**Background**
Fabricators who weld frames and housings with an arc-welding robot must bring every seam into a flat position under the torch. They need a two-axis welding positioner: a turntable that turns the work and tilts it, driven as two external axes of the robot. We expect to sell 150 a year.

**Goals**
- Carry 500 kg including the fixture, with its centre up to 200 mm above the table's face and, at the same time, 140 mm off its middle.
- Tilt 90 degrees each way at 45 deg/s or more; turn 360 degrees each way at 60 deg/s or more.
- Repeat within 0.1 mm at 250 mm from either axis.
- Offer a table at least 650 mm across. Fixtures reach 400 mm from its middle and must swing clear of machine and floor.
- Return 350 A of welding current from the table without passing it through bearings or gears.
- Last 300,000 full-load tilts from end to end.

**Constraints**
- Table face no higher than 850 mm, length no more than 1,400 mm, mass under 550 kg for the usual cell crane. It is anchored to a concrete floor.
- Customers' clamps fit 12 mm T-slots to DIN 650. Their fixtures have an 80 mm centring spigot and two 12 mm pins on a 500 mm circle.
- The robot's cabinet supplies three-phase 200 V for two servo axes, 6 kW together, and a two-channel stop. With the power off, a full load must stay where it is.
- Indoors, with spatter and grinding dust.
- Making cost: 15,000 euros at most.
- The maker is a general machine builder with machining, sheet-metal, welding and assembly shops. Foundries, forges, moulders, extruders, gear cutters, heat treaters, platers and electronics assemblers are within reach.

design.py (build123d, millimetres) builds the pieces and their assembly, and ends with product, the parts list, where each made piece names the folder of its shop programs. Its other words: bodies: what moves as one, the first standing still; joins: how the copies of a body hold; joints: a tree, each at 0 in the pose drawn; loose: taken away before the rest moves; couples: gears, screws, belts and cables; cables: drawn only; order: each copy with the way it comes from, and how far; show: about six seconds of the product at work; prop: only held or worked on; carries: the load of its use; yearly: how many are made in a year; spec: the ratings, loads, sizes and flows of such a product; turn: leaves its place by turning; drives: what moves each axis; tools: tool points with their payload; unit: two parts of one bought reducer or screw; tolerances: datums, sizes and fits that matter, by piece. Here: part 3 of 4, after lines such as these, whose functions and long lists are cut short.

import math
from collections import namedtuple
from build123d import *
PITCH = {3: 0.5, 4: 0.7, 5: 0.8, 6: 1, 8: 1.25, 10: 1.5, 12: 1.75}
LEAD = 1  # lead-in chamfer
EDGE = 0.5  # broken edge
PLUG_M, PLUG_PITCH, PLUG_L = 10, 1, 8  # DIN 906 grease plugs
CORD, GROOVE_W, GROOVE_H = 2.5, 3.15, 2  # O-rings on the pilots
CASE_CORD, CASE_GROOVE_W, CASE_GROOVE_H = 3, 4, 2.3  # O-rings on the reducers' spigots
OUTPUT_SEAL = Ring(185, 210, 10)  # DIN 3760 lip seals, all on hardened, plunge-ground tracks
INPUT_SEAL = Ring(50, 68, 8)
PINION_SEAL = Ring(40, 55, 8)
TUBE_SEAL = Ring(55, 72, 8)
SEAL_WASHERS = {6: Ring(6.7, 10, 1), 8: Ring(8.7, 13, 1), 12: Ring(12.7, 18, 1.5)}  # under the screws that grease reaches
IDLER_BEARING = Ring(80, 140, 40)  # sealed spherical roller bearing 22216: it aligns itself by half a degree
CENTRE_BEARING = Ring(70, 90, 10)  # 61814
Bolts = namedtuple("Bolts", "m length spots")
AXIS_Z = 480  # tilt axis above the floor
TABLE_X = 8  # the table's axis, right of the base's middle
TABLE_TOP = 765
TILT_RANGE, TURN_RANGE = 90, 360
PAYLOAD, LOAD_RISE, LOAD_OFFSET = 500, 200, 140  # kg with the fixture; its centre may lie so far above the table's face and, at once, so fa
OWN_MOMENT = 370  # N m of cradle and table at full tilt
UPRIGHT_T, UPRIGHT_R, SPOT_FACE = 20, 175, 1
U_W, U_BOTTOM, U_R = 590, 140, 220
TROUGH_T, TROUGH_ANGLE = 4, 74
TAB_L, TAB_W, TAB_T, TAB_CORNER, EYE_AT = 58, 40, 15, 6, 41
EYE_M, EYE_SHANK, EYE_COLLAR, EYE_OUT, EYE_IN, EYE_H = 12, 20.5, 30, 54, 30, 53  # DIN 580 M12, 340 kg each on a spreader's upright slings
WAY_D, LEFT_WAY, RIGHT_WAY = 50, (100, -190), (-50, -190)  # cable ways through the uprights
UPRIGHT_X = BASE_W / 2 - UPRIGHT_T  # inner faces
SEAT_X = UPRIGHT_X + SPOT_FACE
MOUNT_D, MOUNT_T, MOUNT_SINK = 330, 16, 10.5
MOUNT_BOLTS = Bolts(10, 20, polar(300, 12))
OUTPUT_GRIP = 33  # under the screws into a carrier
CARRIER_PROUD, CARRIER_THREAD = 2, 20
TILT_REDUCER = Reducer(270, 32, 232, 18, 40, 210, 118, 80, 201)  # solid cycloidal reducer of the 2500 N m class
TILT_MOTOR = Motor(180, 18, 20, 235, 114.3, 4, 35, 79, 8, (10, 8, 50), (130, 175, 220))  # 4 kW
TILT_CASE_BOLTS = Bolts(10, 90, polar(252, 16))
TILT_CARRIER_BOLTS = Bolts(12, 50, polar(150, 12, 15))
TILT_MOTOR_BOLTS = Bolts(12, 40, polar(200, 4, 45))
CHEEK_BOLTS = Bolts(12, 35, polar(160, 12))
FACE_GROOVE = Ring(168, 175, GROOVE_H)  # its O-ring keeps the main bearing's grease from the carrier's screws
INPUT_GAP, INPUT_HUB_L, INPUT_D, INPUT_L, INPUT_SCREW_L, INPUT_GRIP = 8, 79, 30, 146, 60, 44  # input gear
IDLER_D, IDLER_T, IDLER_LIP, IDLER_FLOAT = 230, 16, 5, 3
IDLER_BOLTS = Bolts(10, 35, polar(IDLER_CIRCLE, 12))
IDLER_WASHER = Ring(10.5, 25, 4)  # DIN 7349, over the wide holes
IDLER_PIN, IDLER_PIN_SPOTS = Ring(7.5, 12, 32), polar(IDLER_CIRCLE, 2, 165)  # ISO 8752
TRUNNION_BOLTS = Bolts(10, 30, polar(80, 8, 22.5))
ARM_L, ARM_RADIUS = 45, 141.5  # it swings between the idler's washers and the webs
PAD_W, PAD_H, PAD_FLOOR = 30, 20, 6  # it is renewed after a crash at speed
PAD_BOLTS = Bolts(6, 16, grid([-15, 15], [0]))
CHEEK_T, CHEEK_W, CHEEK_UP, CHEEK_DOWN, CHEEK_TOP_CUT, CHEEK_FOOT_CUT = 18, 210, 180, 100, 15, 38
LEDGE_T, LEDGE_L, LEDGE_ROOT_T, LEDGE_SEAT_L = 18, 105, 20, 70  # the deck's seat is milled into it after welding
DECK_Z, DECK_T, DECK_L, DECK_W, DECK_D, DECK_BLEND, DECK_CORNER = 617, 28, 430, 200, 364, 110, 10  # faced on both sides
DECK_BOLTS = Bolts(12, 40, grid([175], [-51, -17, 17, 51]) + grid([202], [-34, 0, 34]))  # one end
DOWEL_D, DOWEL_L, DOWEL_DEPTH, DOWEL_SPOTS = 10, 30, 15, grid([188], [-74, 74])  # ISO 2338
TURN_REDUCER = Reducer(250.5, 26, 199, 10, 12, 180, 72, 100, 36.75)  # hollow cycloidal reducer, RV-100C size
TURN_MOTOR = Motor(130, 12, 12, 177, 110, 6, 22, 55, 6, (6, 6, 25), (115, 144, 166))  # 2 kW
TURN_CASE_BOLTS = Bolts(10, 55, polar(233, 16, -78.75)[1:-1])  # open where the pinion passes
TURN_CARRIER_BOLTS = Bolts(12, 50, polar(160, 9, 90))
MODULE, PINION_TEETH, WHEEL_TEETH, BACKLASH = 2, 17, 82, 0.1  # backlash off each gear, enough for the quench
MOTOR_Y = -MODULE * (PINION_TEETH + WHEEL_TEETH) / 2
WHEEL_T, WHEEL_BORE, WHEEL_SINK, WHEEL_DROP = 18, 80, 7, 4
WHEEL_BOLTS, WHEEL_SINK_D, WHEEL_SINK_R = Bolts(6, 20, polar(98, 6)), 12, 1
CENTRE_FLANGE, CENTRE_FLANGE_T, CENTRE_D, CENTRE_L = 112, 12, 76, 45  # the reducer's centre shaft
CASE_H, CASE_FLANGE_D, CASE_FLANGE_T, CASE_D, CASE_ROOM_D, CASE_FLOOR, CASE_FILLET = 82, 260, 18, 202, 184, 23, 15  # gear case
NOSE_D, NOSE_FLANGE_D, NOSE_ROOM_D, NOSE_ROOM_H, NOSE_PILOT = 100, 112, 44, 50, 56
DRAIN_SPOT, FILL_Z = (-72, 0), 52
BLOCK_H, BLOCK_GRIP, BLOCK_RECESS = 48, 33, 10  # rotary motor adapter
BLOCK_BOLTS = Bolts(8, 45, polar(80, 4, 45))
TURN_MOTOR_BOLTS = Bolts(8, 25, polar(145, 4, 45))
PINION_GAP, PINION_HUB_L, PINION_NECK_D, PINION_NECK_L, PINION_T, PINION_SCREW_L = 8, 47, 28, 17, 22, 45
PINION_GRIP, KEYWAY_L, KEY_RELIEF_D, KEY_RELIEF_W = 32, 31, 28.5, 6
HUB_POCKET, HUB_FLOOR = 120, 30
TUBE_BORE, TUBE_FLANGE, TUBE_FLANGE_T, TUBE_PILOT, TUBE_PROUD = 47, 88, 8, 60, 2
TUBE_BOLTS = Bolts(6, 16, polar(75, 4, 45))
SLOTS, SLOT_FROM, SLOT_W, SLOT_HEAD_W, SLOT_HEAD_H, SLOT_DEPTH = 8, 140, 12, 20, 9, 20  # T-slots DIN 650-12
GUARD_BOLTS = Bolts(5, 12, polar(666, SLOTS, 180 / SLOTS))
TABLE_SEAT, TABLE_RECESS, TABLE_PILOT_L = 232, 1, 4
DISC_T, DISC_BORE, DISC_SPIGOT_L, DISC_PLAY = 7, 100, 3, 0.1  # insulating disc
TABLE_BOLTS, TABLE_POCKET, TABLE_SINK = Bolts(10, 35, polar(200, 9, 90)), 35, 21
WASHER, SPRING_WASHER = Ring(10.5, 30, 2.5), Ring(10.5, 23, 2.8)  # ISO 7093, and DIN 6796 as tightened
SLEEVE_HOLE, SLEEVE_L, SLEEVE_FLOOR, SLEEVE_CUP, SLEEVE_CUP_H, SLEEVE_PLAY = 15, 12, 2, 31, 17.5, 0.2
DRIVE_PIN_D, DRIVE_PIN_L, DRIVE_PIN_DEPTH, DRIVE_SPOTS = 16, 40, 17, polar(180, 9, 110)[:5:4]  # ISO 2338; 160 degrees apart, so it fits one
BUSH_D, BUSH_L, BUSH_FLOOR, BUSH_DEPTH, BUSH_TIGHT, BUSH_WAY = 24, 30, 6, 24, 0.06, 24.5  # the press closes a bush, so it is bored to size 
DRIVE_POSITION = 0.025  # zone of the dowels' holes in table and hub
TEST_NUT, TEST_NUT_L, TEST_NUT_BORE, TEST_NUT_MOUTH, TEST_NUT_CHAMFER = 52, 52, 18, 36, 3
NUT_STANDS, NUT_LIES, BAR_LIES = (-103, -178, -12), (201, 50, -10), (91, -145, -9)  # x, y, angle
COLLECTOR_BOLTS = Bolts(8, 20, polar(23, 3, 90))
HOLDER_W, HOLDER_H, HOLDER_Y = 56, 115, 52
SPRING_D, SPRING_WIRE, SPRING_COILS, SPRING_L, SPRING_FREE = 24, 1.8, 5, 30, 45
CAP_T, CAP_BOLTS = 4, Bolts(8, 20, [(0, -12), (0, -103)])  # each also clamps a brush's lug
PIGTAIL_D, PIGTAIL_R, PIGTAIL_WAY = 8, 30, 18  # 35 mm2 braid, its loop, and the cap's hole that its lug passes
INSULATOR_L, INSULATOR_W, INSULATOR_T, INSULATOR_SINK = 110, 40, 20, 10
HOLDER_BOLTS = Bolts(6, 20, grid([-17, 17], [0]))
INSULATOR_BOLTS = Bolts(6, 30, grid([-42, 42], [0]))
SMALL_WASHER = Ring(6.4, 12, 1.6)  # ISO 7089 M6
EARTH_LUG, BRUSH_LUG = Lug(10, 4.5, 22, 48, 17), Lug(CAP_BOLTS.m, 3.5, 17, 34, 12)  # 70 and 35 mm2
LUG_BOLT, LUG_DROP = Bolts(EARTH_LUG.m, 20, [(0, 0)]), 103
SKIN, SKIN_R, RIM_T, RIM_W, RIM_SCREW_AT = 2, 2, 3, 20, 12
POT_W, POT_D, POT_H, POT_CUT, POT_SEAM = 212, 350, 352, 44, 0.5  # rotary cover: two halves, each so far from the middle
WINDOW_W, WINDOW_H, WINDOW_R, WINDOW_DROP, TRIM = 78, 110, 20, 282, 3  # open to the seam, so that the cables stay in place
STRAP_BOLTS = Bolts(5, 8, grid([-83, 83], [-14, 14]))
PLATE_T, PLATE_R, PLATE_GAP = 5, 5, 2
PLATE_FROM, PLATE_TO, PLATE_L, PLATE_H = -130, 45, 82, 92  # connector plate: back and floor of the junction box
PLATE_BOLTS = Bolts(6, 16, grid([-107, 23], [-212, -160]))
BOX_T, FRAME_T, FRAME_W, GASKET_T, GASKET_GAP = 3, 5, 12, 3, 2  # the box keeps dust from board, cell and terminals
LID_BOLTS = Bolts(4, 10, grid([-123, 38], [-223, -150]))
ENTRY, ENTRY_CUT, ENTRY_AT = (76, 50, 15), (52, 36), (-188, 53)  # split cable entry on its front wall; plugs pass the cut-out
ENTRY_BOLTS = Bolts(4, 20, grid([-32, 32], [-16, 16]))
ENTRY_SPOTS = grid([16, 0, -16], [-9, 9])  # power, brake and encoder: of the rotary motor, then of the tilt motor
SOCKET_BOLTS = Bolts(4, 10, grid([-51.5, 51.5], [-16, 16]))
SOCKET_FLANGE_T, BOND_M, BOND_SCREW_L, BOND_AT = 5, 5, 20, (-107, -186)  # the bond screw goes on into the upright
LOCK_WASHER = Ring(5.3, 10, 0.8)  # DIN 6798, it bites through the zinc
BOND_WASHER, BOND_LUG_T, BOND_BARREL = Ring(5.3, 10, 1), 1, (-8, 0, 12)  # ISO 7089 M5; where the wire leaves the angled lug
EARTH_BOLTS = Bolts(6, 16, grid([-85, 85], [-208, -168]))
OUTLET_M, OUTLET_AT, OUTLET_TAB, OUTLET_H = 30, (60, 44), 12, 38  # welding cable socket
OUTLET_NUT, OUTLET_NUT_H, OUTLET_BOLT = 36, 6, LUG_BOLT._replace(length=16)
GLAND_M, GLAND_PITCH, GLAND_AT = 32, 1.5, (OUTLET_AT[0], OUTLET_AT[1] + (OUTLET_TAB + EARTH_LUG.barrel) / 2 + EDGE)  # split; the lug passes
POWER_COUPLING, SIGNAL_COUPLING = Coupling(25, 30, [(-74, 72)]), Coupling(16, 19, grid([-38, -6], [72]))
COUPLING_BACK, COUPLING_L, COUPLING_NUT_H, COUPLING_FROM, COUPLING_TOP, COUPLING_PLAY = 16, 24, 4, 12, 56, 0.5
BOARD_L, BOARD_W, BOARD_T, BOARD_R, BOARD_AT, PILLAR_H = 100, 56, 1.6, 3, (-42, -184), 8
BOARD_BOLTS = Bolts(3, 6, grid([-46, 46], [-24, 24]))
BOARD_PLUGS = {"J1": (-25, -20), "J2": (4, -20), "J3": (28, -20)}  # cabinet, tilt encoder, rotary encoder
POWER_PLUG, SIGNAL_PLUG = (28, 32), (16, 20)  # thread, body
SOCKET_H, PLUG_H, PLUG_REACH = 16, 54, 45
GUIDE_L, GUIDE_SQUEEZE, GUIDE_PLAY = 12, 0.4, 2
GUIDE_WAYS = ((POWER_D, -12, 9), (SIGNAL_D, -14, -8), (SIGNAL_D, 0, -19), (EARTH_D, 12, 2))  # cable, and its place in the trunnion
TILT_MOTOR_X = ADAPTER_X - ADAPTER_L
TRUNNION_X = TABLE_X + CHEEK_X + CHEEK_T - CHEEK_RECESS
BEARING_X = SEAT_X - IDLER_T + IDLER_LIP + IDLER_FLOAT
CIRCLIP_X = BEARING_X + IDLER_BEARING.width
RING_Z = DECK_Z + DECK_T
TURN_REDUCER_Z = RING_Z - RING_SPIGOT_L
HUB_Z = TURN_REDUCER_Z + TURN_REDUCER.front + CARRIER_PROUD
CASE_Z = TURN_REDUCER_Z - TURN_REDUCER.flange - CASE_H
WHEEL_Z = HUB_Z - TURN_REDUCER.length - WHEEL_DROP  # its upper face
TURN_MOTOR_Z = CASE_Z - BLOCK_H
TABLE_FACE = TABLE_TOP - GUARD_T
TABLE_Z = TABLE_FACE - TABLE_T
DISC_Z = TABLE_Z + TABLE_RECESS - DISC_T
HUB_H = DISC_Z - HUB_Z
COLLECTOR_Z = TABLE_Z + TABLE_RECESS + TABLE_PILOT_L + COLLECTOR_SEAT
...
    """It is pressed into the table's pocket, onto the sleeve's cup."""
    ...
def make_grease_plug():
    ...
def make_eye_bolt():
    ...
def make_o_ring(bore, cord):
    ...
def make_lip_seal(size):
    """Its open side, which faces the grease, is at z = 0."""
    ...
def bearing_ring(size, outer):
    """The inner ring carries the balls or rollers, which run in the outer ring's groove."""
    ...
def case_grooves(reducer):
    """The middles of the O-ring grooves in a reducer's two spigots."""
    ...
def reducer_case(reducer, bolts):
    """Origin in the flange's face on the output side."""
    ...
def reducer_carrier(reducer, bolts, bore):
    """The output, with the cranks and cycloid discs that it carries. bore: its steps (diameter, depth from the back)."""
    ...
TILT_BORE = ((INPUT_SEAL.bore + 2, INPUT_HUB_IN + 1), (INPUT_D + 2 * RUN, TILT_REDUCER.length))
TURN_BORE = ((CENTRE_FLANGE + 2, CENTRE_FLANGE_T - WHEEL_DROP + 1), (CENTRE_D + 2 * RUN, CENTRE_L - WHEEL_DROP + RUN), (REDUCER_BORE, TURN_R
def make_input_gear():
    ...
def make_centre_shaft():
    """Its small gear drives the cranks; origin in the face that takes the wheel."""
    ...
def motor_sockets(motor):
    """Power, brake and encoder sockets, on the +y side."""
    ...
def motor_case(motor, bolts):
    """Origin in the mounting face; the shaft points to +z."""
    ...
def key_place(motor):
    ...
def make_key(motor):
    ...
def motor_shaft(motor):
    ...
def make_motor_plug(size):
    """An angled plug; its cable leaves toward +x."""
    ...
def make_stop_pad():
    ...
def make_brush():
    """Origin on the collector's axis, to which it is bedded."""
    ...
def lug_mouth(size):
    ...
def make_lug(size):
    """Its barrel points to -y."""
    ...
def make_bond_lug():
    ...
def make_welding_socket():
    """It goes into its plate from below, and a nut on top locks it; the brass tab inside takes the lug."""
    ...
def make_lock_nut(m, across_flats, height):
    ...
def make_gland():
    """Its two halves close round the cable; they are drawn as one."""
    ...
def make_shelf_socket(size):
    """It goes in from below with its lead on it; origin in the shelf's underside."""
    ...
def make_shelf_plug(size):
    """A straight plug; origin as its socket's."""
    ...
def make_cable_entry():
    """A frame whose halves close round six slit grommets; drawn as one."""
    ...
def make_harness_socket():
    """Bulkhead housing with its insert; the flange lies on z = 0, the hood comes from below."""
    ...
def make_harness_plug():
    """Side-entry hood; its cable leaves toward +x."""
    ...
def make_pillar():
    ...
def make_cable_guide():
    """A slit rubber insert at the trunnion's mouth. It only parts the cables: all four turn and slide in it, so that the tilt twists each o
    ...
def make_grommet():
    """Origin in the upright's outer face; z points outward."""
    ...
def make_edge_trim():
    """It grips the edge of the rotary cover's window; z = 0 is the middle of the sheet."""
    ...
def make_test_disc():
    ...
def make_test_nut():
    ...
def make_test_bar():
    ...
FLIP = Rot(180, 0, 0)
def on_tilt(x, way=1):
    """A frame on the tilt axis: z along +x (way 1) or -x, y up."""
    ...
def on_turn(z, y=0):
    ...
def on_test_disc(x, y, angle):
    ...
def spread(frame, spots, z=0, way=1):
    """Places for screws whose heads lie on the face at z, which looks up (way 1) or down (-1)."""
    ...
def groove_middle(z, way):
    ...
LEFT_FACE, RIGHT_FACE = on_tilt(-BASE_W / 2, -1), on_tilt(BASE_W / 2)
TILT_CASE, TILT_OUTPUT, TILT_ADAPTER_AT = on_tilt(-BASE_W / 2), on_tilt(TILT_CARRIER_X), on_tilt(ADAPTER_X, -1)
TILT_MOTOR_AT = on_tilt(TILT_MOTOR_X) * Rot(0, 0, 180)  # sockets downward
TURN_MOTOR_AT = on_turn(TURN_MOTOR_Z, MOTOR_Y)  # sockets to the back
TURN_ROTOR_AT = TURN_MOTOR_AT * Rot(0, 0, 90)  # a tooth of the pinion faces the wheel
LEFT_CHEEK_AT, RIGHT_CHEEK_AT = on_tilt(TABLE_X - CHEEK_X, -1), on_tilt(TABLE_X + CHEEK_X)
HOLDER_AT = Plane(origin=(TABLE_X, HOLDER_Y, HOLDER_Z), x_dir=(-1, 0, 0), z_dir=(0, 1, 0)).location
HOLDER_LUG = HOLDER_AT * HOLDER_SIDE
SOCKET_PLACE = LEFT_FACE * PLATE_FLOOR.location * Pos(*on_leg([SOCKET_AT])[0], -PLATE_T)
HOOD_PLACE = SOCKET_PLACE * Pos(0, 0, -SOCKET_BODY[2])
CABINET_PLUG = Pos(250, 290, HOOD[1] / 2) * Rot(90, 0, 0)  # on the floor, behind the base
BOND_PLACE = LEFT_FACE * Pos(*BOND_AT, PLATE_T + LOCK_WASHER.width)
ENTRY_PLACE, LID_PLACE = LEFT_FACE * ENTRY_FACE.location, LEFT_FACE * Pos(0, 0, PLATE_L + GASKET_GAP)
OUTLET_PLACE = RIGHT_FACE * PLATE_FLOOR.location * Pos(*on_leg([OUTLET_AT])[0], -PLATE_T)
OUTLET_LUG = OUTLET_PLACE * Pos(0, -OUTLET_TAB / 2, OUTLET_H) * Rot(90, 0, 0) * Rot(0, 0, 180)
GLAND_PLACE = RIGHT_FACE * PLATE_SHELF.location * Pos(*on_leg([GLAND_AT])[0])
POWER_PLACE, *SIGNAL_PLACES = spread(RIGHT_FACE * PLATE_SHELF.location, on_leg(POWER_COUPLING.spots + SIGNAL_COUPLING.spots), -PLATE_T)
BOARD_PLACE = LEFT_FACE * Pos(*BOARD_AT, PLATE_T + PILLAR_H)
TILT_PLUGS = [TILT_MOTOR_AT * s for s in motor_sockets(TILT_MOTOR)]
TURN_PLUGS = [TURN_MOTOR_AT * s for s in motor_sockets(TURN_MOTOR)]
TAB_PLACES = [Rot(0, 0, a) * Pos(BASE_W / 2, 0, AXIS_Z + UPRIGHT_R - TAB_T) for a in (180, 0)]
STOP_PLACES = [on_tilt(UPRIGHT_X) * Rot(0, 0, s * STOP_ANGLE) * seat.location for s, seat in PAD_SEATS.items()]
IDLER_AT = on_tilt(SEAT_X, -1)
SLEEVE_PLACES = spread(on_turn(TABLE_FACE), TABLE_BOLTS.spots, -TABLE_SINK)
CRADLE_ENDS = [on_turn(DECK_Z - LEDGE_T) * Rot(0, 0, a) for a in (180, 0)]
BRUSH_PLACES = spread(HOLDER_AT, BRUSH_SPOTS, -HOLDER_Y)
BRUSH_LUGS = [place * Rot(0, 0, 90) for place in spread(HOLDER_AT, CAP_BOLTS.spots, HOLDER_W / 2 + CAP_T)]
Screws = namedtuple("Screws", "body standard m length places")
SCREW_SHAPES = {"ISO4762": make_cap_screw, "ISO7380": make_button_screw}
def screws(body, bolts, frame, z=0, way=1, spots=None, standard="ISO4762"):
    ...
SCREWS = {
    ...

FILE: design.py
    "Input gear screw": screws("tilt rotor", Bolts(TILT_MOTOR.end_m, INPUT_SCREW_L, [(0, 0)]), TILT_MOTOR_AT, TILT_MOTOR.shaft_l + INPUT_GRIP + SEAL_WASHERS[TILT_MOTOR.end_m].width),
    "Idler housing screw": screws("base", IDLER_BOLTS, IDLER_AT, IDLER_T + IDLER_WASHER.width),
    "Stop pad screw": Screws("base", "ISO4762", PAD_BOLTS.m, PAD_BOLTS.length, [p for stop in STOP_PLACES for p in spread(stop, PAD_BOLTS.spots, PAD_FLOOR)]),
    "Left cheek screw": screws("cradle", CHEEK_BOLTS, LEFT_CHEEK_AT, 0, -1),
    "Right cheek screw": screws("cradle", TRUNNION_BOLTS, RIGHT_CHEEK_AT, 0, -1),
    "Deck screw": screws("cradle", DECK_BOLTS, on_turn(DECK_Z), -LEDGE_T, -1, DECK_SPOTS),
    "Ring screw": screws("cradle", MOUNT_BOLTS, on_turn(RING_Z), MOUNT_T - MOUNT_SINK),
    "Gear case screw": screws("cradle", TURN_CASE_BOLTS, on_turn(CASE_Z), CASE_H - CASE_FLANGE_T, -1),
    "Hub screw": screws("table", TURN_CARRIER_BOLTS, on_turn(HUB_Z), OUTPUT_GRIP + SEAL_WASHERS[TURN_CARRIER_BOLTS.m].width),
    "Tube screw": screws("table", TUBE_BOLTS, on_turn(HUB_Z), HUB_FLOOR + TUBE_FLANGE_T),
    "Wheel screw": screws("centre gear", WHEEL_BOLTS, on_turn(WHEEL_Z), WHEEL_SINK - WHEEL_T, -1),
    "Rotary adapter screw": screws("cradle", BLOCK_BOLTS, TURN_MOTOR_AT, BLOCK_H - BLOCK_GRIP, -1),
    "Rotary motor screw": screws("cradle", TURN_MOTOR_BOLTS, TURN_MOTOR_AT, -TURN_MOTOR.flange, -1),
    "Pinion screw": screws("turn rotor", Bolts(TURN_MOTOR.end_m, PINION_SCREW_L, [(0, 0)]), TURN_MOTOR_AT, TURN_MOTOR.shaft_l + PINION_GRIP + SEAL_WASHERS[TURN_MOTOR.end_m].width),
    "Table screw": screws("table", TABLE_BOLTS, on_turn(TABLE_SCREW_Z)),
    "Collector screw": screws("table", COLLECTOR_BOLTS, on_turn(COLLECTOR_Z), COLLECTOR_GRIP),
    "Holder screw": screws("cradle", HOLDER_BOLTS, on_turn(CASE_Z, HOLDER_Y), SMALL_WASHER.width - INSULATOR_SINK),
    "Insulator screw": screws("cradle", INSULATOR_BOLTS, on_turn(HOLDER_Z, HOLDER_Y), -SMALL_WASHER.width, -1),
    "Brush cap screw": screws("cradle", CAP_BOLTS, HOLDER_AT, HOLDER_W / 2 + CAP_T + BRUSH_LUG.palm),
    "Holder lug screw": screws("cradle", LUG_BOLT, HOLDER_LUG, EARTH_LUG.palm),
    "Socket lug screw": screws("base", OUTLET_BOLT, OUTLET_LUG, EARTH_LUG.palm),
    "Rotary cover screw": screws("cradle", EAR_BOLTS, on_turn(DECK_Z), -SKIN, -1),
    "Strap screw": screws("cradle", STRAP_BOLTS, on_turn(DECK_Z - POT_H), 0, -1),
    "Tilt cover screw": screws("base", TILT_RIM_BOLTS, LEFT_FACE, RIM_T, standard="ISO7380"),
    "Idler cover screw": screws("base", IDLER_RIM_BOLTS, RIGHT_FACE, RIM_T, standard="ISO7380"),
    "Connector plate screw": screws("base", PLATE_BOLTS, LEFT_FACE, PLATE_T),
    "Earth plate screw": screws("base", EARTH_BOLTS, RIGHT_FACE, PLATE_T),
    "Socket screw": screws("base", SOCKET_BOLTS, SOCKET_PLACE, -SOCKET_FLANGE_T, -1),
    "Bond screw": screws("base", Bolts(BOND_M, BOND_SCREW_L, [(0, 0)]), BOND_PLACE, BOND_LUG_T + BOND_WASHER.width),
    "Board screw": screws("base", BOARD_BOLTS, BOARD_PLACE, BOARD_T),
    "Cable entry screw": screws("base", ENTRY_BOLTS, ENTRY_PLACE, ENTRY[2]),
    "Box lid screw": screws("base", LID_BOLTS, LID_PLACE, BOX_T),
}


def copies(piece, places):
    return [place * piece for place in places]


def fitted(name):
    _, standard, m, length, places = SCREWS[name]
    return copies(SCREW_SHAPES[standard](m, length), places)


def sealed(name):
    return copies(make_washer(SEAL_WASHERS[SCREWS[name].m]), [place * FLIP for place in SCREWS[name].places])


def case_rings(reducer, frame):
    return copies(make_o_ring(reducer.spigot - 2 * CASE_GROOVE_H, CASE_CORD), [frame * Pos(0, 0, z) for z in case_grooves(reducer)])


if __name__ == "__main__":
    assembly = Compound(children=[
        Pos(0, 0, 0) * make_bottom_plate(),  # Bottom plate-1
        on_tilt(-UPRIGHT_X, -1) * make_left_upright(),  # Left upright-1
        on_tilt(UPRIGHT_X) * make_right_upright(),  # Right upright-1
        *copies(make_web(), [Rot(0, 0, a) * Plane.XZ.offset(UPRIGHT_R).location for a in (0, 180)]),  # Web
        Pos(0, 0, U_BOTTOM - TROUGH_T) * make_trough(),  # Trough-1
        *copies(make_lifting_tab(), TAB_PLACES),  # Lifting tab
        *copies(make_tab_seam(), [p * side for p in TAB_PLACES for side in (Pos(0, 0, 0), Pos(0, 0, TAB_T) * FLIP)]),  # Tab seam
        *copies(make_eye_bolt(), [p * Pos(EYE_AT, 0, TAB_T) for p in TAB_PLACES]),  # Eye bolt
        *copies(make_grommet(), [LEFT_FACE * Pos(*LEFT_WAY), RIGHT_FACE * Pos(*RIGHT_WAY)]),  # Grommet

        on_tilt(-SEAT_X) * make_tilt_housing(),  # Tilt housing-1
        TILT_CASE * reducer_case(TILT_REDUCER, TILT_CASE_BOLTS),  # Tilt reducer case-1
        TILT_CASE * reducer_carrier(TILT_REDUCER, TILT_CARRIER_BOLTS, TILT_BORE),  # Tilt reducer carrier-1
        TILT_MOTOR_AT * Pos(0, 0, INPUT_GAP) * make_input_gear(),  # Tilt input gear-1
        *case_rings(TILT_REDUCER, TILT_CASE),  # Tilt case O-ring
        *copies(make_lip_seal(OUTPUT_SEAL), [p * Pos(0, 0, MOUNT_T - OUTPUT_SEAL.width) for p in (on_tilt(-SEAT_X), on_turn(RING_Z))]),  # Output seal
        TILT_OUTPUT * make_tilt_flange(),  # Tilt flange-1
        TILT_OUTPUT * Pos(0, 0, groove_middle(0, -1)) * make_o_ring(TILT_REDUCER.pilot - 2 * GROOVE_H, CORD),  # Flange O-ring-1
        TILT_OUTPUT * Pos(0, 0, GROOVE_H / 2) * make_o_ring(FACE_GROOVE.bore, CORD),  # Face O-ring-1
        TILT_ADAPTER_AT * make_tilt_adapter(),  # Tilt motor adapter-1
        TILT_ADAPTER_AT * Pos(0, 0, NECK_Z) * make_lip_seal(INPUT_SEAL),  # Input seal-1
        TILT_MOTOR_AT * motor_case(TILT_MOTOR, TILT_MOTOR_BOLTS),  # Tilt motor-1
        TILT_MOTOR_AT * motor_shaft(TILT_MOTOR),  # Tilt motor shaft-1
        TILT_MOTOR_AT * key_place(TILT_MOTOR) * make_key(TILT_MOTOR),  # Tilt key-1
        *sealed("Input gear screw"),  # Input screw seal
        *copies(make_grease_plug(), [TILT_OUTPUT * Pos(0, 0, FLANGE_TIP), TILT_ADAPTER_AT * ADAPTER_PLUG, on_turn(CASE_Z) * Pos(*DRAIN_SPOT) * FLIP, on_turn(CASE_Z) * CASE_FILL]),  # Grease plug

        IDLER_AT * make_idler_housing(),  # Idler housing-1
        *copies(make_washer(IDLER_WASHER), spread(IDLER_AT, IDLER_BOLTS.spots, IDLER_T)),  # Idler washer
        *copies(make_spring_pin(), spread(IDLER_AT, IDLER_PIN_SPOTS, IDLER_T)),  # Idler pin

        on_tilt(TRUNNION_X) * make_trunnion(),  # Trunnion-1
        on_tilt(BEARING_X) * bearing_ring(IDLER_BEARING, False),  # Idler bearing inner ring-1
        on_tilt(BEARING_X) * bearing_ring(IDLER_BEARING, True),  # Idler bearing outer ring-1
        on_tilt(CIRCLIP_X) * make_circlip(),  # Circlip-1
        RIGHT_CHEEK_AT * Pos(0, ARM_RADIUS, CHEEK_T) * make_stop_arm(),  # Stop arm-1
        *copies(make_stop_block(), STOP_PLACES),  # Stop block
        *copies(make_stop_pad(), STOP_PLACES),  # Stop pad

        LEFT_CHEEK_AT * make_left_cheek(),  # Left cheek-1
        RIGHT_CHEEK_AT * make_right_cheek(),  # Right cheek-1
        RIGHT_CHEEK_AT * make_cable_guide(),  # Cable guide-1
        *copies(make_ledge(), CRADLE_ENDS),  # Ledge
        *copies(make_rib(), [end * place for end in CRADLE_ENDS for place in RIB_PLACES]),  # Rib
        *copies(make_ledge_seam(), CRADLE_ENDS),  # Ledge seam
        *copies(make_rib_seam(), CRADLE_ENDS),  # Rib seam
        *copies(make_dowel(DOWEL_D, DOWEL_L), [end * Pos(x, y) for end in CRADLE_ENDS for x, y in DOWEL_SPOTS]),  # Dowel
        on_turn(DECK_Z) * make_deck(),  # Deck-1

        on_turn(RING_Z) * make_rotary_ring(),  # Rotary ring-1
        on_turn(TURN_REDUCER_Z) * reducer_case(TURN_REDUCER, TURN_CASE_BOLTS),  # Rotary reducer case-1
        on_turn(TURN_REDUCER_Z) * reducer_carrier(TURN_REDUCER, TURN_CARRIER_BOLTS, TURN_BORE),  # Rotary reducer carrier-1
        on_turn(WHEEL_Z) * make_centre_shaft(),  # Rotary centre shaft-1
        *case_rings(TURN_REDUCER, on_turn(TURN_REDUCER_Z)),  # Rotary case O-ring
        on_turn(WHEEL_Z - WHEEL_T) * make_centre_wheel(),  # Centre wheel-1
        on_turn(CASE_Z + CASE_BEARING_Z) * bearing_ring(CENTRE_BEARING, False),  # Centre bearing inner ring-1
        on_turn(CASE_Z + CASE_BEARING_Z) * bearing_ring(CENTRE_BEARING, True),  # Centre bearing outer ring-1
        on_turn(CASE_Z) * make_gear_case(),  # Gear case-1
        on_turn(CASE_Z + TUBE_SEAL.width) * FLIP * make_lip_seal(TUBE_SEAL),  # Tube seal-1
        TURN_MOTOR_AT * make_rotary_adapter(),  # Rotary motor adapter-1
        TURN_MOTOR_AT * Pos(0, 0, groove_middle(BLOCK_H, 1)) * make_o_ring(NOSE_PILOT - 2 * GROOVE_H, CORD),  # Adapter O-ring-1
        TURN_MOTOR_AT * Pos(0, 0, BLOCK_SEAL_Z) * FLIP * make_lip_seal(PINION_SEAL),  # Pinion seal-1
        TURN_MOTOR_AT * motor_case(TURN_MOTOR, TURN_MOTOR_BOLTS),  # Rotary motor-1
        TURN_ROTOR_AT * motor_shaft(TURN_MOTOR),  # Rotary motor shaft-1
        TURN_ROTOR_AT * key_place(TURN_MOTOR) * make_key(TURN_MOTOR),  # Rotary key-1
        TURN_ROTOR_AT * Pos(0, 0, PINION_GAP) * make_pinion(),  # Pinion-1
        *sealed("Pinion screw"),  # Pinion screw seal
        on_turn(HUB_Z) * make_hub(),  # Hub-1
        on_turn(groove_middle(HUB_Z, -1)) * make_o_ring(TURN_REDUCER.pilot - 2 * GROOVE_H, CORD),  # Hub O-ring-1
        *sealed("Hub screw"),  # Hub screw seal
        on_turn(HUB_Z + HUB_FLOOR) * make_bore_tube(),  # Bore tube-1
        on_turn(groove_middle(HUB_Z + HUB_FLOOR, -1)) * make_o_ring(TUBE_PILOT - 2 * GROOVE_H, CORD),  # Tube O-ring-1

        on_turn(DISC_Z) * make_insulating_disc(),  # Insulating disc-1
        on_turn(TABLE_Z) * make_table(),  # Table-1
        *copies(make_insulating_bush(), spread(on_turn(DISC_Z), DRIVE_SPOTS, -BUSH_DEPTH)),  # Insulating bush
        *copies(make_dowel(DRIVE_PIN_D, DRIVE_PIN_L), spread(on_turn(TABLE_Z), DRIVE_SPOTS, TABLE_RECESS + DRIVE_PIN_DEPTH - DRIVE_PIN_L)),  # Drive pin
        *copies(make_insulating_sleeve(), SLEEVE_PLACES),  # Insulating sleeve
        *copies(make_washer(WASHER), [p * Pos(0, 0, SLEEVE_FLOOR) for p in SLEEVE_PLACES]),  # Table washer
        *copies(make_washer(SPRING_WASHER), [p * FLIP for p in SCREWS["Table screw"].places]),  # Table spring washer
        *copies(make_screw_cap(), [p * Pos(0, 0, SLEEVE_CUP_H) for p in SLEEVE_PLACES]),  # Screw cap
        on_turn(TABLE_FACE) * make_guard_sheet(),  # Guard sheet-1
        *copies(make_guard_screw(), spread(on_turn(TABLE_TOP), GUARD_BOLTS.spots)),  # Guard screw
        on_turn(TABLE_TOP) * make_test_disc(),  # Test disc-1
        *copies(make_test_nut(), [on_test_disc(*NUT_STANDS), on_test_disc(*NUT_LIES) * Pos(0, TEST_NUT_L, TEST_NUT / 2) * Rot(90, 0, 0)]),  # Test nut
        on_test_disc(*BAR_LIES) * make_test_bar(),  # Test bar-1

        on_turn(COLLECTOR_Z) * make_collector(),  # Collector-1
        on_turn(HOLDER_Z, HOLDER_Y) * make_holder_insulator(),  # Holder insulator-1
        *copies(make_washer(SMALL_WASHER), [p * FLIP for piece in ("Holder screw", "Insulator screw") for p in SCREWS[piece].places]),  # Insulator washer
        HOLDER_AT * make_brush_holder(),  # Brush holder-1
        *copies(make_brush(), BRUSH_PLACES),  # Brush
        *copies(make_brush_spring(), [p * Pos(0, 0, BRUSH_BACK) for p in BRUSH_PLACES]),  # Brush spring
        HOLDER_AT * Pos(0, 0, HOLDER_W / 2) * make_brush_cap(),  # Brush cap-1
        *copies(make_lug(BRUSH_LUG), BRUSH_LUGS),  # Brush lug
        *copies(make_lug(EARTH_LUG), [HOLDER_LUG, OUTLET_LUG]),  # Earth lug

        LEFT_FACE * make_tilt_cover_shell(),  # Tilt cover shell-1
        LEFT_FACE * make_tilt_cover_end(),  # Tilt cover end-1
        LEFT_FACE * make_tilt_cover_rim(),  # Tilt cover rim-1
        RIGHT_FACE * make_idler_cover_shell(),  # Idler cover shell-1
        RIGHT_FACE * make_idler_cover_end(),  # Idler cover end-1
        RIGHT_FACE * make_idler_cover_rim(),  # Idler cover rim-1
        on_turn(DECK_Z) * make_rotary_cover_front(),  # Rotary cover front-1
        on_turn(DECK_Z) * make_rotary_cover_rear(),  # Rotary cover rear-1
        *copies(make_rotary_cover_floor(), [on_turn(DECK_Z - POT_H) * Rot(0, 0, a) for a in (180, 0)]),  # Rotary cover floor
        on_turn(DECK_Z - POT_H + SKIN) * make_cover_strap(),  # Cover strap-1
        on_turn(DECK_Z - WINDOW_DROP) * Plane.YZ.offset((POT_W - SKIN) / 2).location * make_edge_trim(),  # Edge trim-1

        LEFT_FACE * make_connector_plate(),  # Connector plate-1
        LEFT_FACE * make_box_wall(),  # Box wall-1
        LEFT_FACE * Pos(0, 0, FRAME_Z) * make_box_frame(),  # Box frame-1
        LEFT_FACE * Pos(0, 0, PLATE_L) * make_box_gasket(),  # Box gasket-1
        LID_PLACE * make_box_lid(),  # Box lid-1
        ENTRY_PLACE * make_cable_entry(),  # Cable entry-1
        SOCKET_PLACE * make_harness_socket(),  # Harness socket-1
        *copies(make_harness_plug(), [HOOD_PLACE, CABINET_PLUG]),  # Harness plug
        BOND_PLACE * FLIP * make_washer(LOCK_WASHER),  # Earth lock washer-1
        BOND_PLACE * make_bond_lug(),  # Bond lug-1
        BOND_PLACE * Pos(0, 0, BOND_LUG_T) * make_washer(BOND_WASHER),  # Bond washer-1
        *copies(make_pillar(), spread(LEFT_FACE, PILLAR_SPOTS, PLATE_T)),  # Pillar
        BOARD_PLACE * make_encoder_board(),  # Encoder board-1
        RIGHT_FACE * make_earth_plate(),  # Earth plate-1
        OUTLET_PLACE * make_welding_socket(),  # Welding socket-1
        OUTLET_PLACE * Pos(0, 0, PLATE_T) * make_lock_nut(OUTLET_M, OUTLET_NUT, OUTLET_NUT_H),  # Socket nut-1
        GLAND_PLACE * make_gland(),  # Welding gland-1
        POWER_PLACE * make_shelf_socket(POWER_COUPLING),  # Power socket-1
        POWER_PLACE * Pos(0, 0, PLATE_T) * make_lock_nut(POWER_COUPLING.m, POWER_COUPLING.nut, COUPLING_NUT_H),  # Power socket nut-1
        POWER_PLACE * make_shelf_plug(POWER_COUPLING),  # Power lead plug-1
        *copies(make_shelf_socket(SIGNAL_COUPLING), SIGNAL_PLACES),  # Signal socket
        *copies(make_lock_nut(SIGNAL_COUPLING.m, SIGNAL_COUPLING.nut, COUPLING_NUT_H), [p * Pos(0, 0, PLATE_T) for p in SIGNAL_PLACES]),  # Signal socket nut
        *copies(make_shelf_plug(SIGNAL_COUPLING), SIGNAL_PLACES),  # Signal lead plug
        *copies(make_motor_plug(POWER_PLUG), [TILT_PLUGS[0], TURN_PLUGS[0]]),  # Power plug
        *copies(make_motor_plug(SIGNAL_PLUG), TILT_PLUGS[1:] + TURN_PLUGS[1:]),  # Signal plug

        *fitted("Tilt housing screw"),  # Tilt housing screw
        *fitted("Tilt case screw"),  # Tilt case screw
        *fitted("Tilt carrier screw"),  # Tilt carrier screw
        *fitted("Tilt motor screw"),  # Tilt motor screw
        *fitted("Input gear screw"),  # Input gear screw
        *fitted("Idler housing screw"),  # Idler housing screw
        *fitted("Stop pad screw"),  # Stop pad screw
        *fitted("Left cheek screw"),  # Left cheek screw
        *fitted("Right cheek screw"),  # Right cheek screw
        *fitted("Deck screw"),  # Deck screw
        *fitted("Ring screw"),  # Ring screw
        *fitted("Gear case screw"),  # Gear case screw
        *fitted("Hub screw"),  # Hub screw
        *fitted("Tube screw"),  # Tube screw
        *fitted("Wheel screw"),  # Wheel screw
        *fitted("Rotary adapter screw"),  # Rotary adapter screw
        *fitted("Rotary motor screw"),  # Rotary motor screw
        *fitted("Pinion screw"),  # Pinion screw
        *fitted("Table screw"),  # Table screw
        *fitted("Collector screw"),  # Collector screw
        *fitted("Holder screw"),  # Holder screw
        *fitted("Insulator screw"),  # Insulator screw
        *fitted("Brush cap screw"),  # Brush cap screw
        *fitted("Holder lug screw"),  # Holder lug screw
        *fitted("Socket lug screw"),  # Socket lug screw
        *fitted("Rotary cover screw"),  # Rotary cover screw
        *fitted("Strap screw"),  # Strap screw
        *fitted("Tilt cover screw"),  # Tilt cover screw
        *fitted("Idler cover screw"),  # Idler cover screw
        *fitted("Connector plate screw"),  # Connector plate screw
        *fitted("Earth plate screw"),  # Earth plate screw
        *fitted("Socket screw"),  # Socket screw
        *fitted("Bond screw"),  # Bond screw
        *fitted("Board screw"),  # Board screw
        *fitted("Cable entry screw"),  # Cable entry screw
        *fitted("Box lid screw"),  # Box lid screw
    ])


# ================================================================ Product
def named(piece, count=None):
    return [f"{piece}-{k + 1}" for k in range(count or len(SCREWS[piece].places))]


def one(*pieces):
    return [f"{piece}-1" for piece in pieces]


def screws_on(body):
    return [copy for piece, group in SCREWS.items() if group.body == body for copy in named(piece)]


def made(material, finish, *pieces):
    return {piece: {"folder": piece.lower().replace(" ", "_"), "material": material, "finish": finish} for piece in pieces}


def bought(name, finish, grams, material="steel", threads=None):
    return {"bought": name, "finish": finish, "material": material, "grams": grams, **({"threads": threads} if threads else {})}


def thread(male, d, pitch, place, start, end):
    return {"male": male, "d": d, "pitch": pitch, "from": list((place * Pos(0, 0, start)).position), "to": list((place * Pos(0, 0, end)).position)}


def tapped_holes(bolts, start, end):
    return [thread(False, bolts.m, PITCH[bolts.m], Pos(x, y), start, end) for x, y in bolts.spots]


def carrier_threads(reducer, bolts):
    return tapped_holes(bolts, reducer.front + CARRIER_PROUD, reducer.front + CARRIER_PROUD - CARRIER_THREAD)


def socket_threads(motor):
    return [thread(True, size[0], 1.5, place, 0, SOCKET_H) for place, size in zip(motor_sockets(motor), (POWER_PLUG, SIGNAL_PLUG, SIGNAL_PLUG))]


def end_thread(motor):
    return tapped_holes(Bolts(motor.end_m, 0, [(0, 0)]), motor.shaft_l, motor.shaft_l - 3 * motor.end_m)


def lip_seal(size, grams):
    return bought("lip seal DIN 3760 A {}x{}x{} NBR".format(*size), "black rubber", grams, "rubber NBR")


def o_ring(seat, depth=GROOVE_H, cord=CORD):
    return {"bought": f"ORING {seat - 2 * depth:g}x{cord:g}", "material": "rubber NBR"}


def seal_washer(screw, grams):
    return bought("bonded sealing washer {:g}x{:g}x{:g}".format(*SEAL_WASHERS[SCREWS[screw].m]), "zinc steel", grams)


def fine_thread(male, m, start, end):
    return [thread(male, m, GLAND_PITCH, HERE, start, end)]


def put(what, way, travel):
    return {"put": what, "from": list(way), "travel": travel}


def carry(what, *path):
    return {"put": what, "path": [list(move) for move in path]}


def drive(piece, travel=None, via=None):
    """The step that drives a set of screws along their axis; via: the way on from there, between the uprights."""
    axis, travel = [round(v) for v in Plane(SCREWS[piece].places[0]).z_dir], travel or SCREWS[piece].length + 5
    return carry(named(piece), [v * travel for v in axis], via) if via else put(named(piece), axis, travel)


def drive_holes(z, inward, size):
    """The drive pins' holes are placed from the face at z and the bore that take the insulating disc."""
    inside = z + inward * DISC_SPIGOT_L
    return {"datums": [[HUB_POCKET / 2 + 2 * LEAD, 0, z], [HUB_POCKET / 2, 0, inside]],
            "features": [{"at": [x, y, inside], "size": size, "position": DRIVE_POSITION} for x, y in DRIVE_SPOTS]}


def group(name, *steps):
    return {"group": name, "steps": list(steps)}


def point(body, place, offset=(0, 0, 0), way=(0, 0, 1)):
    """A cable's point at a plug or gland, and its direction there."""
    start = (place * Pos(*offset)).position
    return [body, list(start), list((place * Pos(*offset) * Pos(*way)).position - start)]


def way(body, *points):
    return [[body, list(p[:3]), list(p[3])] for p in points]


def cable(d, *stretches, finish="black rubber"):
    return {"d": d, "finish": finish, "through": [p for stretch in stretches for p in stretch]}


def from_plug(body, place):
    return [point(body, place, (PLUG_REACH, 0, PLUG_H), (1, 0, 0))]


def into_shelf_plug(place):
    return [point("base", place, (0, 0, COUPLING_TOP), FALL)]


def from_shelf_socket(place):
    return [point("base", place, (0, 0, -COUPLING_BACK), FALL)]


def through_trunnion(k, reach):
    """Through the guide in the cheek, and on until it is so far out of the upright."""
    _, y, z = GUIDE_WAYS[k]
    return [*[point("cradle", RIGHT_CHEEK_AT, (y, z, at)) for at in (0, GUIDE_L)], point("base", RIGHT_FACE, (y, z, reach))]


def through_entry(k, inside):
    """Through the junction box's cable entry, and so far on inside."""
    return [point("base", ENTRY_PLACE, (*ENTRY_SPOTS[k], z), FALL) for z in (ENTRY[2], -inside)]


def pigtail(brush, lug):
    """Through spring and cap, and in a loop that follows the brush's wear to its lug."""
    level = BRUSH_LUG.barrel / 2 + PIGTAIL_R
    return [point("cradle", brush, (0, 0, BRUSH_BACK)), point("cradle", brush, (0, 0, BRUSH_BACK + SPRING_L + CAP_T + level)),
            point("cradle", lug, (0, -BRUSH_LUG.length - PIGTAIL_R, level), FALL), point("cradle", lug, lug_mouth(BRUSH_LUG), BACK)]


def into_socket(x, y=0):
    return [point("base", SOCKET_PLACE, (x, y, 18), (0, 0, -1))]


def into_board(plug):
    return [point("base", BOARD_PLACE, (*BOARD_PLUGS[plug], BOARD_T + 8), (0, 0, -1))]


def under_trough(right, left):
    """Through the right upright, under the trough and out through the left upright; right, left: its y and z in each grommet."""
    (y0, z0), (y1, z1) = right, left
    return way("base", (336, y0, z0, LEFT), (296, y0, z0 - 45, FALL), (296, y0, 100, FALL), (240, y0, 40, LEFT),
               (-240, y1, 40, LEFT), (-296, y1, 100, RISE), (-296, y1, z1 - 45, RISE), (-336, y1, z1, LEFT))


RIGHT, LEFT, BACK, FRONT, RISE, FALL = (1, 0, 0), (-1, 0, 0), (0, 1, 0), (0, -1, 0), (0, 0, 1), (0, 0, -1)
WHITE, ORANGE, BLACK, PLATED = "#e2e5e0 paint", "#f4622c paint", "blackened steel", "#c9c48a zinc steel"
TILT_UNIT = "cycloidal reducer, 270 frame, 201:1, 2500 N m at 15 rpm and 2980 at 8.3, 6250 N m peak, with main bearings and input gear"
TURN_UNIT = "hollow cycloidal reducer, RV-100C size, 36.75:1, 980 N m, 2450 N m peak, with main bearings and centre shaft"
TILT_SERVO = "AC servo motor 200 V 4 kW 2000 rpm 19.1 N m, 180 flange, with 24 V brake of 35 N m, absolute encoder and thermal protector"
TURN_SERVO = "AC servo motor 200 V 2 kW 2000 rpm 9.55 N m, 130 flange, with 24 V brake of 15 N m, absolute encoder and thermal protector"
IDLER_UNIT, CENTRE_UNIT = "sealed spherical roller bearing 22216-2RS 80x140x40, 270 kN static", "ball bearing 61814 70x90x10"
FILLER = "MAG weld of filler wire ISO 14341 G3Si1"
HERE = Pos(0, 0, 0)
ON_TEST_DISC = [*named("Test nut", 2), "Test bar-1"]
SLEEVES, WASHERS, SPRING_WASHERS, SCREW_CAPS = (named(piece, len(TABLE_BOLTS.spots)) for piece in ("Insulating sleeve", "Table washer", "Table spring washer", "Screw cap"))
BUSHES, DRIVE_PINS = named("Insulating bush", 2), named("Drive pin", 2)
RIGHT_DECK_SCREWS, LEFT_DECK_SCREWS = named("Deck screw")[:len(DECK_BOLTS.spots)], named("Deck screw")[len(DECK_BOLTS.spots):]
HUB_SEALS, FLOORS = named("Hub screw seal", len(TURN_CARRIER_BOLTS.spots)), named("Rotary cover floor", 2)
COVER_HALVES = one("Rotary cover front", "Rotary cover rear")
TURN_MOMENT = round(9.81 * PAYLOAD * LOAD_OFFSET / 1000)
TILT_MOMENT = round(math.hypot(9.81 * PAYLOAD * (TABLE_FACE + LOAD_RISE - AXIS_Z) / 1000 + OWN_MOMENT, TURN_MOMENT))  # at 76 degrees, the load on the low side

product = {
    "name": "Two-axis welding positioner, 500 kg",
    "yearly": 150,
    "pieces": {
        **made("mild steel S235", WHITE, "Bottom plate", "Left upright", "Right upright", "Web", "Trough", "Lifting tab", "Deck"),
        **made("structural steel S355", BLACK, "Left cheek", "Right cheek", "Ledge", "Rib", "Stop arm"),
        **made("structural steel S355", WHITE, "Stop block"),
        **made("mild steel S235", BLACK, "Table", "Guard sheet"),
        **made("cast iron", "black paint", "Gear case"),
        **made("steel C45", PLATED, "Tilt housing", "Tilt flange", "Tilt motor adapter", "Idler housing", "Rotary ring", "Hub", "Rotary motor adapter"),
        **made("steel C45", BLACK, "Trunnion", "Bore tube"),
        **made("case-hardening steel 16MnCr5", "steel", "Centre wheel", "Pinion"),
        **made("phenolic laminate", "#a8702c plastic", "Insulating disc", "Insulating sleeve", "Insulating bush", "Holder insulator"),
        **made("brass C360", "brass", "Collector", "Brush holder"),
        **made("brass C260", "brass", "Brush cap"),
        **made("stainless steel 304", "stainless steel", "Brush spring"),
        **made("steel DC01", ORANGE, "Tilt cover shell", "Tilt cover end", "Tilt cover rim", "Idler cover shell", "Idler cover end", "Idler cover rim",
               "Rotary cover front", "Rotary cover rear", "Rotary cover floor"),
        **made("mild steel S235", "zinc steel", "Connector plate", "Box wall", "Box frame", "Box lid", "Earth plate", "Cover strap"),
        **made("foam", "black rubber", "Box gasket"),
        **made("FR4", "green plastic", "Encoder board"),
        **{piece: {"bought": f"{group.standard} M{group.m}x{group.length}", "finish": BLACK} for piece, group in SCREWS.items()},
        "Guard screw": {"bought": f"ISO10642 M{GUARD_BOLTS.m}x{GUARD_BOLTS.length}", "finish": BLACK},
        "Table washer": bought("wide washer ISO 7093 10.5x30x2.5", "zinc steel", 12),
        "Table spring washer": bought("conical spring washer DIN 6796 10.5x23", BLACK, 6.5),
        "Screw cap": bought("silicone cap for a 35 mm hole, 250 C", "#a8442c rubber", 5.5, "silicone"),
        "Idler washer": bought("thick washer DIN 7349 10.5x25x4", BLACK, 12.5),
        "Idler pin": bought("spring pin ISO 8752 12x32", BLACK, 17),
        "Circlip": bought("circlip DIN 471 80x2.5", BLACK, 30),
        "Drive pin": {"bought": f"ISO2338 {DRIVE_PIN_D}x{DRIVE_PIN_L}"},
        "Ledge seam": {"bought": FILLER, "finish": BLACK, "material": "steel"},
        "Rib seam": {"bought": FILLER, "finish": BLACK, "material": "steel"},
        "Tab seam": {"bought": f"{FILLER}, dressed flush", "finish": WHITE, "material": "steel"},
        "Insulator washer": {"bought": f"ISO7089 M{INSULATOR_BOLTS.m}"},
        "Bond washer": {"bought": f"ISO7089 M{BOND_M}"},
        "Earth lock washer": bought("serrated lock washer DIN 6798 A M5", "zinc steel", 0.3),
        "Dowel": {"bought": f"ISO2338 {DOWEL_D}x{DOWEL_L}"},
        "Eye bolt": bought("eye bolt DIN 580 M12", "zinc steel", 180, threads=[thread(True, EYE_M, PITCH[EYE_M], HERE, 0, -EYE_SHANK)]),
        "Grease plug": bought("taper plug DIN 906 M10x1", "zinc steel", 4, threads=[thread(True, PLUG_M, PLUG_PITCH, HERE, 0, -PLUG_L)]),
        "Tilt reducer case": bought(TILT_UNIT, "steel", 11000),
        "Tilt reducer carrier": bought(TILT_UNIT, "steel", 21500, threads=carrier_threads(TILT_REDUCER, TILT_CARRIER_BOLTS)),
        "Tilt input gear": bought(TILT_UNIT, "steel", 900),
        "Rotary reducer case": bought(TURN_UNIT, "steel", 7500),
        "Rotary reducer carrier": bought(TURN_UNIT, "steel", 10600, threads=carrier_threads(TURN_REDUCER, TURN_CARRIER_BOLTS)),
        "Rotary centre shaft": bought(TURN_UNIT, "steel", 1400, threads=tapped_holes(WHEEL_BOLTS, 0, CENTRE_FLANGE_T)),
        "Tilt motor": bought(TILT_SERVO, "black paint", 17000, threads=socket_threads(TILT_MOTOR)),
        "Tilt motor shaft": bought(TILT_SERVO, "steel", 5500, threads=end_thread(TILT_MOTOR)),
        "Rotary motor": bought(TURN_SERVO, "black paint", 6400, threads=socket_threads(TURN_MOTOR)),
        "Rotary motor shaft": bought(TURN_SERVO, "steel", 2000, threads=end_thread(TURN_MOTOR)),
        "Tilt key": bought("parallel key DIN 6885 A 10x8x50", "steel", 30),
        "Rotary key": bought("parallel key DIN 6885 A 6x6x25", "steel", 7),
        "Idler bearing inner ring": bought(IDLER_UNIT, "steel", 1500),
        "Idler bearing outer ring": bought(IDLER_UNIT, "steel", 900),
        "Centre bearing inner ring": bought(CENTRE_UNIT, "steel", 80),
        "Centre bearing outer ring": bought(CENTRE_UNIT, "steel", 60),
        "Output seal": lip_seal(OUTPUT_SEAL, 130),
        "Input seal": lip_seal(INPUT_SEAL, 22),
        "Pinion seal": lip_seal(PINION_SEAL, 16),
        "Tube seal": lip_seal(TUBE_SEAL, 24),
        "Tilt case O-ring": o_ring(TILT_REDUCER.spigot, CASE_GROOVE_H, CASE_CORD),
        "Rotary case O-ring": o_ring(TURN_REDUCER.spigot, CASE_GROOVE_H, CASE_CORD),
        "Flange O-ring": o_ring(TILT_REDUCER.pilot),
        "Face O-ring": o_ring(FACE_GROOVE.bore, depth=0),
        "Hub O-ring": o_ring(TURN_REDUCER.pilot),
        "Tube O-ring": o_ring(TUBE_PILOT),
        "Adapter O-ring": o_ring(NOSE_PILOT),
        "Input screw seal": seal_washer("Input gear screw", 0.6),
        "Pinion screw seal": seal_washer("Pinion screw", 0.3),
        "Hub screw seal": seal_washer("Hub screw", 1.3),
        "Stop pad": bought("hard polyurethane buffer 55x30x20, 70 Shore D, with steel washers cast in", "black plastic", 40, "TPU"),
        "Brush": bought("copper-graphite brush 25x32 200 A with sleeved 35 mm2 pigtail", "#6b4a3a plastic", 130, "copper graphite"),
        "Brush lug": bought("tube cable lug 35 mm2 M8", "copper", 18, "copper"),
        "Earth lug": bought("tube cable lug 70 mm2 M10", "copper", 45, "copper"),
        "Bond lug": bought("angled ring terminal 4 mm2 M5", "copper", 2, "copper"),
        "Welding socket": bought("insulated welding cable socket, 13 mm bayonet, 500 A", "black plastic", 190, "brass",
                                 [thread(True, OUTLET_M, GLAND_PITCH, HERE, 0, 24), thread(False, LUG_BOLT.m, PITCH[LUG_BOLT.m], Pos(0, 0, OUTLET_H) * Rot(90, 0, 0), OUTLET_TAB / 2, -OUTLET_TAB / 2)]),
        "Socket nut": bought("lock nut M30x1.5", "brass", 20, "brass", fine_thread(False, OUTLET_M, OUTLET_NUT_H, 0)),
        "Welding gland": bought("split cable gland M32x1.5", "grey plastic", 28, "PA6", fine_thread(True, GLAND_M, 0, -8)),
        "Power socket": bought("keyed panel socket M25, 4 poles, 500 V 30 A, IP67", "zinc steel", 70, "zinc", fine_thread(True, POWER_COUPLING.m, 0, COUPLING_L)),
        "Power socket nut": bought("lock nut M25x1.5", "brass", 9, "brass", fine_thread(False, POWER_COUPLING.m, COUPLING_NUT_H, 0)),
        "Power lead plug": bought("keyed straight plug M25, 4 poles, 500 V 30 A, IP67", "zinc steel", 85, "zinc", fine_thread(False, POWER_COUPLING.m, COUPLING_FROM, COUPLING_L)),
        "Signal socket": bought("keyed panel socket M16 for brake or encoder, 8 poles, 3 A, IP67", "zinc steel", 25, "zinc", fine_thread(True, SIGNAL_COUPLING.m, 0, COUPLING_L)),
        "Signal socket nut": bought("lock nut M16x1.5", "brass", 4, "brass", fine_thread(False, SIGNAL_COUPLING.m, COUPLING_NUT_H, 0)),
        "Signal lead plug": bought("keyed straight plug M16 for brake or encoder, 8 poles, 3 A, IP67", "zinc steel", 35, "zinc", fine_thread(False, SIGNAL_COUPLING.m, COUPLING_FROM, COUPLING_L)),
        "Cable entry": bought("split cable entry frame with six grommets, IP54", "black plastic", 60, "PA6"),
        "Power plug": bought("keyed angled motor plug, 4 poles, 500 V 46 A", "#4d5238 paint", 120, "aluminium", [thread(False, POWER_PLUG[0], 1.5, HERE, 4, SOCKET_H)]),
        "Signal plug": bought("keyed angled plug for brake or encoder, 10 poles, 3 A", "zinc steel", 45, "zinc", [thread(False, SIGNAL_PLUG[0], 1.5, HERE, 4, SOCKET_H)]),
        "Harness socket": bought("heavy-duty bulkhead connector size 16B, 6 x 40 A, 36 x 10 A and earth", "grey paint", 280, "aluminium"),
        "Harness plug": bought("heavy-duty plug size 16B, side entry, keyed, with locking levers", "grey paint", 380, "aluminium"),
        "Pillar": bought("hexagon spacer M3x8, male and female", "brass", 2, "brass",
                         [thread(True, BOARD_BOLTS.m, PITCH[BOARD_BOLTS.m], HERE, 0, EDGE - PLATE_T), thread(False, BOARD_BOLTS.m, PITCH[BOARD_BOLTS.m], HERE, PILLAR_H, 2)]),
        "Cable guide": bought("slit cable insert, 60 mm, for four cables", "black rubber", 35, "rubber EPDM"),
        "Grommet": bought("cable grommet for a 50 mm hole in a 20 mm wall", "black rubber", 16, "rubber EPDM"),
        "Test disc": {"bought": "steel blank for trial welds", "finish": "#8f8b80 steel", "material": "steel", "prop": True},
        "Test nut": {"bought": "hexagon boss for trial welds", "finish": "#4a4648 steel", "material": "steel", "prop": True},
        "Test bar": {"bought": "flat bar for trial welds", "finish": "#7d6e66 steel", "material": "steel", "prop": True},
        "Edge trim": bought("clip-on rubber edge trim for 2 mm sheet", "black rubber", 12, "rubber EPDM"),
    },

    "bodies": {
        "base": one("Bottom plate"),
        "cradle": [*one("Tilt reducer carrier", "Tilt flange", "Flange O-ring", "Face O-ring", "Trunnion", "Idler bearing inner ring", "Circlip", "Stop arm", "Left cheek", "Right cheek", "Deck",
                        "Rotary ring", "Rotary reducer case", "Centre bearing outer ring", "Gear case", "Tube seal", "Rotary motor adapter", "Adapter O-ring", "Pinion seal", "Rotary motor",
                        "Holder insulator", "Brush holder", "Brush cap", "Earth lug", "Cover strap", "Edge trim", "Cable guide", "Grease plug"), *COVER_HALVES, *FLOORS, *named("Brush lug", 2),
                   *named("Ledge", 2), *named("Ledge seam", 2), *named("Rib", 4), *named("Rib seam", 2), *named("Dowel", 4), *named("Rotary case O-ring", 2), *named("Brush", 2), *named("Brush spring", 2),
                   *named("Insulator washer", 4), "Output seal-2", "Grease plug-3", "Grease plug-4", "Power plug-2", "Signal plug-3", "Signal plug-4", *screws_on("cradle")],
        "table": [*one("Rotary reducer carrier", "Hub", "Hub O-ring", "Bore tube", "Tube O-ring", "Insulating disc", "Table", "Guard sheet", "Collector"),
                  *SLEEVES, *WASHERS, *SPRING_WASHERS, *SCREW_CAPS, *BUSHES, *DRIVE_PINS, *HUB_SEALS, *named("Guard screw", SLOTS), *screws_on("table")],
        "tilt rotor": [*one("Tilt motor shaft", "Tilt key", "Tilt input gear", "Input screw seal"), *screws_on("tilt rotor")],
        "centre gear": [*one("Rotary centre shaft", "Centre wheel", "Centre bearing inner ring"), *screws_on("centre gear")],
        "turn rotor": [*one("Rotary motor shaft", "Rotary key", "Pinion", "Pinion screw seal"), *screws_on("turn rotor")],
        "test pieces": ["Test disc-1", *ON_TEST_DISC],
    },
    "joins": [
        # MAG welds. The base is welded in a jig and stress-relieved; then both uprights are faced, bored and tapped in one setting.
        # The cheeks are stress-relieved and then machined. The beads inside the base and at the stops are left off
        *[[a, b, "weld"] for a in one("Left upright", "Right upright") for b in one("Bottom plate") + named("Web", 2)],
        *[[a, b, "weld"] for a in named("Web", 2) for b in one("Bottom plate", "Trough")],
        *[[a, b, "weld"] for k, side in enumerate(one("Left upright", "Right upright")) for a, b in
          [(f"Lifting tab-{k + 1}", side)] + [(f"Tab seam-{2 * k + n}", f"Lifting tab-{k + 1}") for n in (1, 2)]],
        *[[block, "Right upright-1", "weld"] for block in named("Stop block", 2)], ["Stop arm-1", "Right cheek-1", "weld"],
        *[[a, b, "weld"] for k, side in enumerate(one("Left cheek", "Right cheek")) for a, b in
          [(f"Ledge-{k + 1}", side), (f"Ledge seam-{k + 1}", side), (f"Rib seam-{k + 1}", side)] + [(f"Rib-{2 * k + n}", to) for n in (1, 2) for to in (side, f"Ledge-{k + 1}")]],
        # TIG seams, dressed flush
        *[[*one(f"{side} cover shell", f"{side} cover {piece}"), "weld"] for side in ("Tilt", "Idler") for piece in ("end", "rim")],
        *[[half, floor, "weld"] for half, floor in zip(COVER_HALVES, FLOORS)],
        *[[*one(a, b), "weld"] for a, b in (("Box wall", "Connector plate"), ("Box frame", "Box wall"), ("Box frame", "Connector plate"))],
        *[[pin, seat, "press"] for pin in named("Idler pin", 2) for seat in one("Idler housing", "Right upright")],
        *[[copy, "Table-1", "press"] for copy in DRIVE_PINS + SCREW_CAPS],
        *[[bush, "Hub-1", "press"] for bush in BUSHES],
        ["Circlip-1", "Trunnion-1", "snap"],
        *[[f"Dowel-{k + 1}", f"Ledge-{k // 2 + 1}", "press"] for k in range(4)],
        ["Output seal-2", "Rotary ring-1", "press"],
        *[[*one(a, b), "press"] for a, b in (("Output seal", "Tilt housing"), ("Input seal", "Tilt motor adapter"), ("Pinion seal", "Rotary motor adapter"), ("Tube seal", "Gear case"),
                                             ("Idler bearing inner ring", "Trunnion"), ("Centre bearing inner ring", "Rotary centre shaft"), ("Cable guide", "Right cheek"))],
        ["Edge trim-1", "Rotary cover rear-1", "clamp"],
        ["Harness plug-1", "Harness socket-1", "snap"],  # two levers lock it
        *[[copy, "Test disc-1", "rests"] for copy in ON_TEST_DISC],
    ],
    "tolerances": {"Table": drive_holes(TABLE_RECESS, 1, "H7"), "Hub": drive_holes(HUB_H, -1, "H8")},
    "joints": [
        # Both ranges are the controller's, from the zeros that the gauge pin sets. Padded stops lie 5 degrees beyond the tilt's; the table needs none, as no cable turns with it.
        {"name": "tilt", "type": "hinge", "on": "base", "moves": "cradle", "at": [TABLE_X, 0, AXIS_Z], "axis": RIGHT, "range": [-TILT_RANGE, TILT_RANGE]},
        {"name": "turn", "type": "hinge", "on": "cradle", "moves": "table", "at": [TABLE_X, 0, HUB_Z], "axis": RISE, "range": [-TURN_RANGE, TURN_RANGE]},
        {"name": "tilt rotor", "type": "hinge", "on": "base", "moves": "tilt rotor", "at": [TILT_MOTOR_X, 0, AXIS_Z], "axis": RIGHT},
        {"name": "centre gear", "type": "hinge", "on": "cradle", "moves": "centre gear", "at": [TABLE_X, 0, WHEEL_Z], "axis": RISE},
        {"name": "turn rotor", "type": "hinge", "on": "cradle", "moves": "turn rotor", "at": [TABLE_X, MOTOR_Y, TURN_MOTOR_Z], "axis": RISE},
        {"name": "clear the table", "type": "slide", "on": "table", "moves": "test pieces", "at": [TABLE_X, 0, TABLE_TOP], "axis": RISE, "range": [0, 100], "loose": True},
    ],
    "couples": [
        {"follows": "tilt rotor", "drive": "tilt", "ratio": TILT_REDUCER.ratio, "between": one("Tilt input gear", "Tilt reducer carrier"), "unit": True},
        {"follows": "centre gear", "drive": "turn", "ratio": TURN_REDUCER.ratio, "between": one("Rotary centre shaft", "Rotary reducer carrier"), "unit": True},
        {"follows": "turn rotor", "drive": "centre gear", "ratio": -WHEEL_TEETH / PINION_TEETH, "between": one("Pinion", "Centre wheel")},
    ],
    "drives": [
        # 19.1 N m x 201 x 0.8 = 3070 N m; the reducer's 2980 at this speed sets the rating, and the amplifier's limit the peak. The full load, high and
        # off centre at once, asks 2820 N m at most, and 630 more to reach speed in 0.5 s. The brake holds 2.5 times that load.
        {"joint": "tilt", "by": one("Tilt motor", "Tilt motor shaft"), "rated": 2980, "peak": 4000, "speed": 50, "brake": True},
        # 9.55 N m x 177.3 x 0.75 = 1270 N m; the reducer sets both ratings. The full load moment asks 687 N m, and the brake holds 3.9 times that.
        {"joint": "turn", "by": one("Rotary motor", "Rotary motor shaft"), "rated": 980, "peak": 2450, "speed": 70, "brake": True},
    ],
    "tools": [{"on": "Table-1", "at": [TABLE_X, 0, TABLE_FACE], "payload_kg": PAYLOAD}],
    "carries": [{"on": one("Table"), "newtons": round(9.81 * PAYLOAD)}],
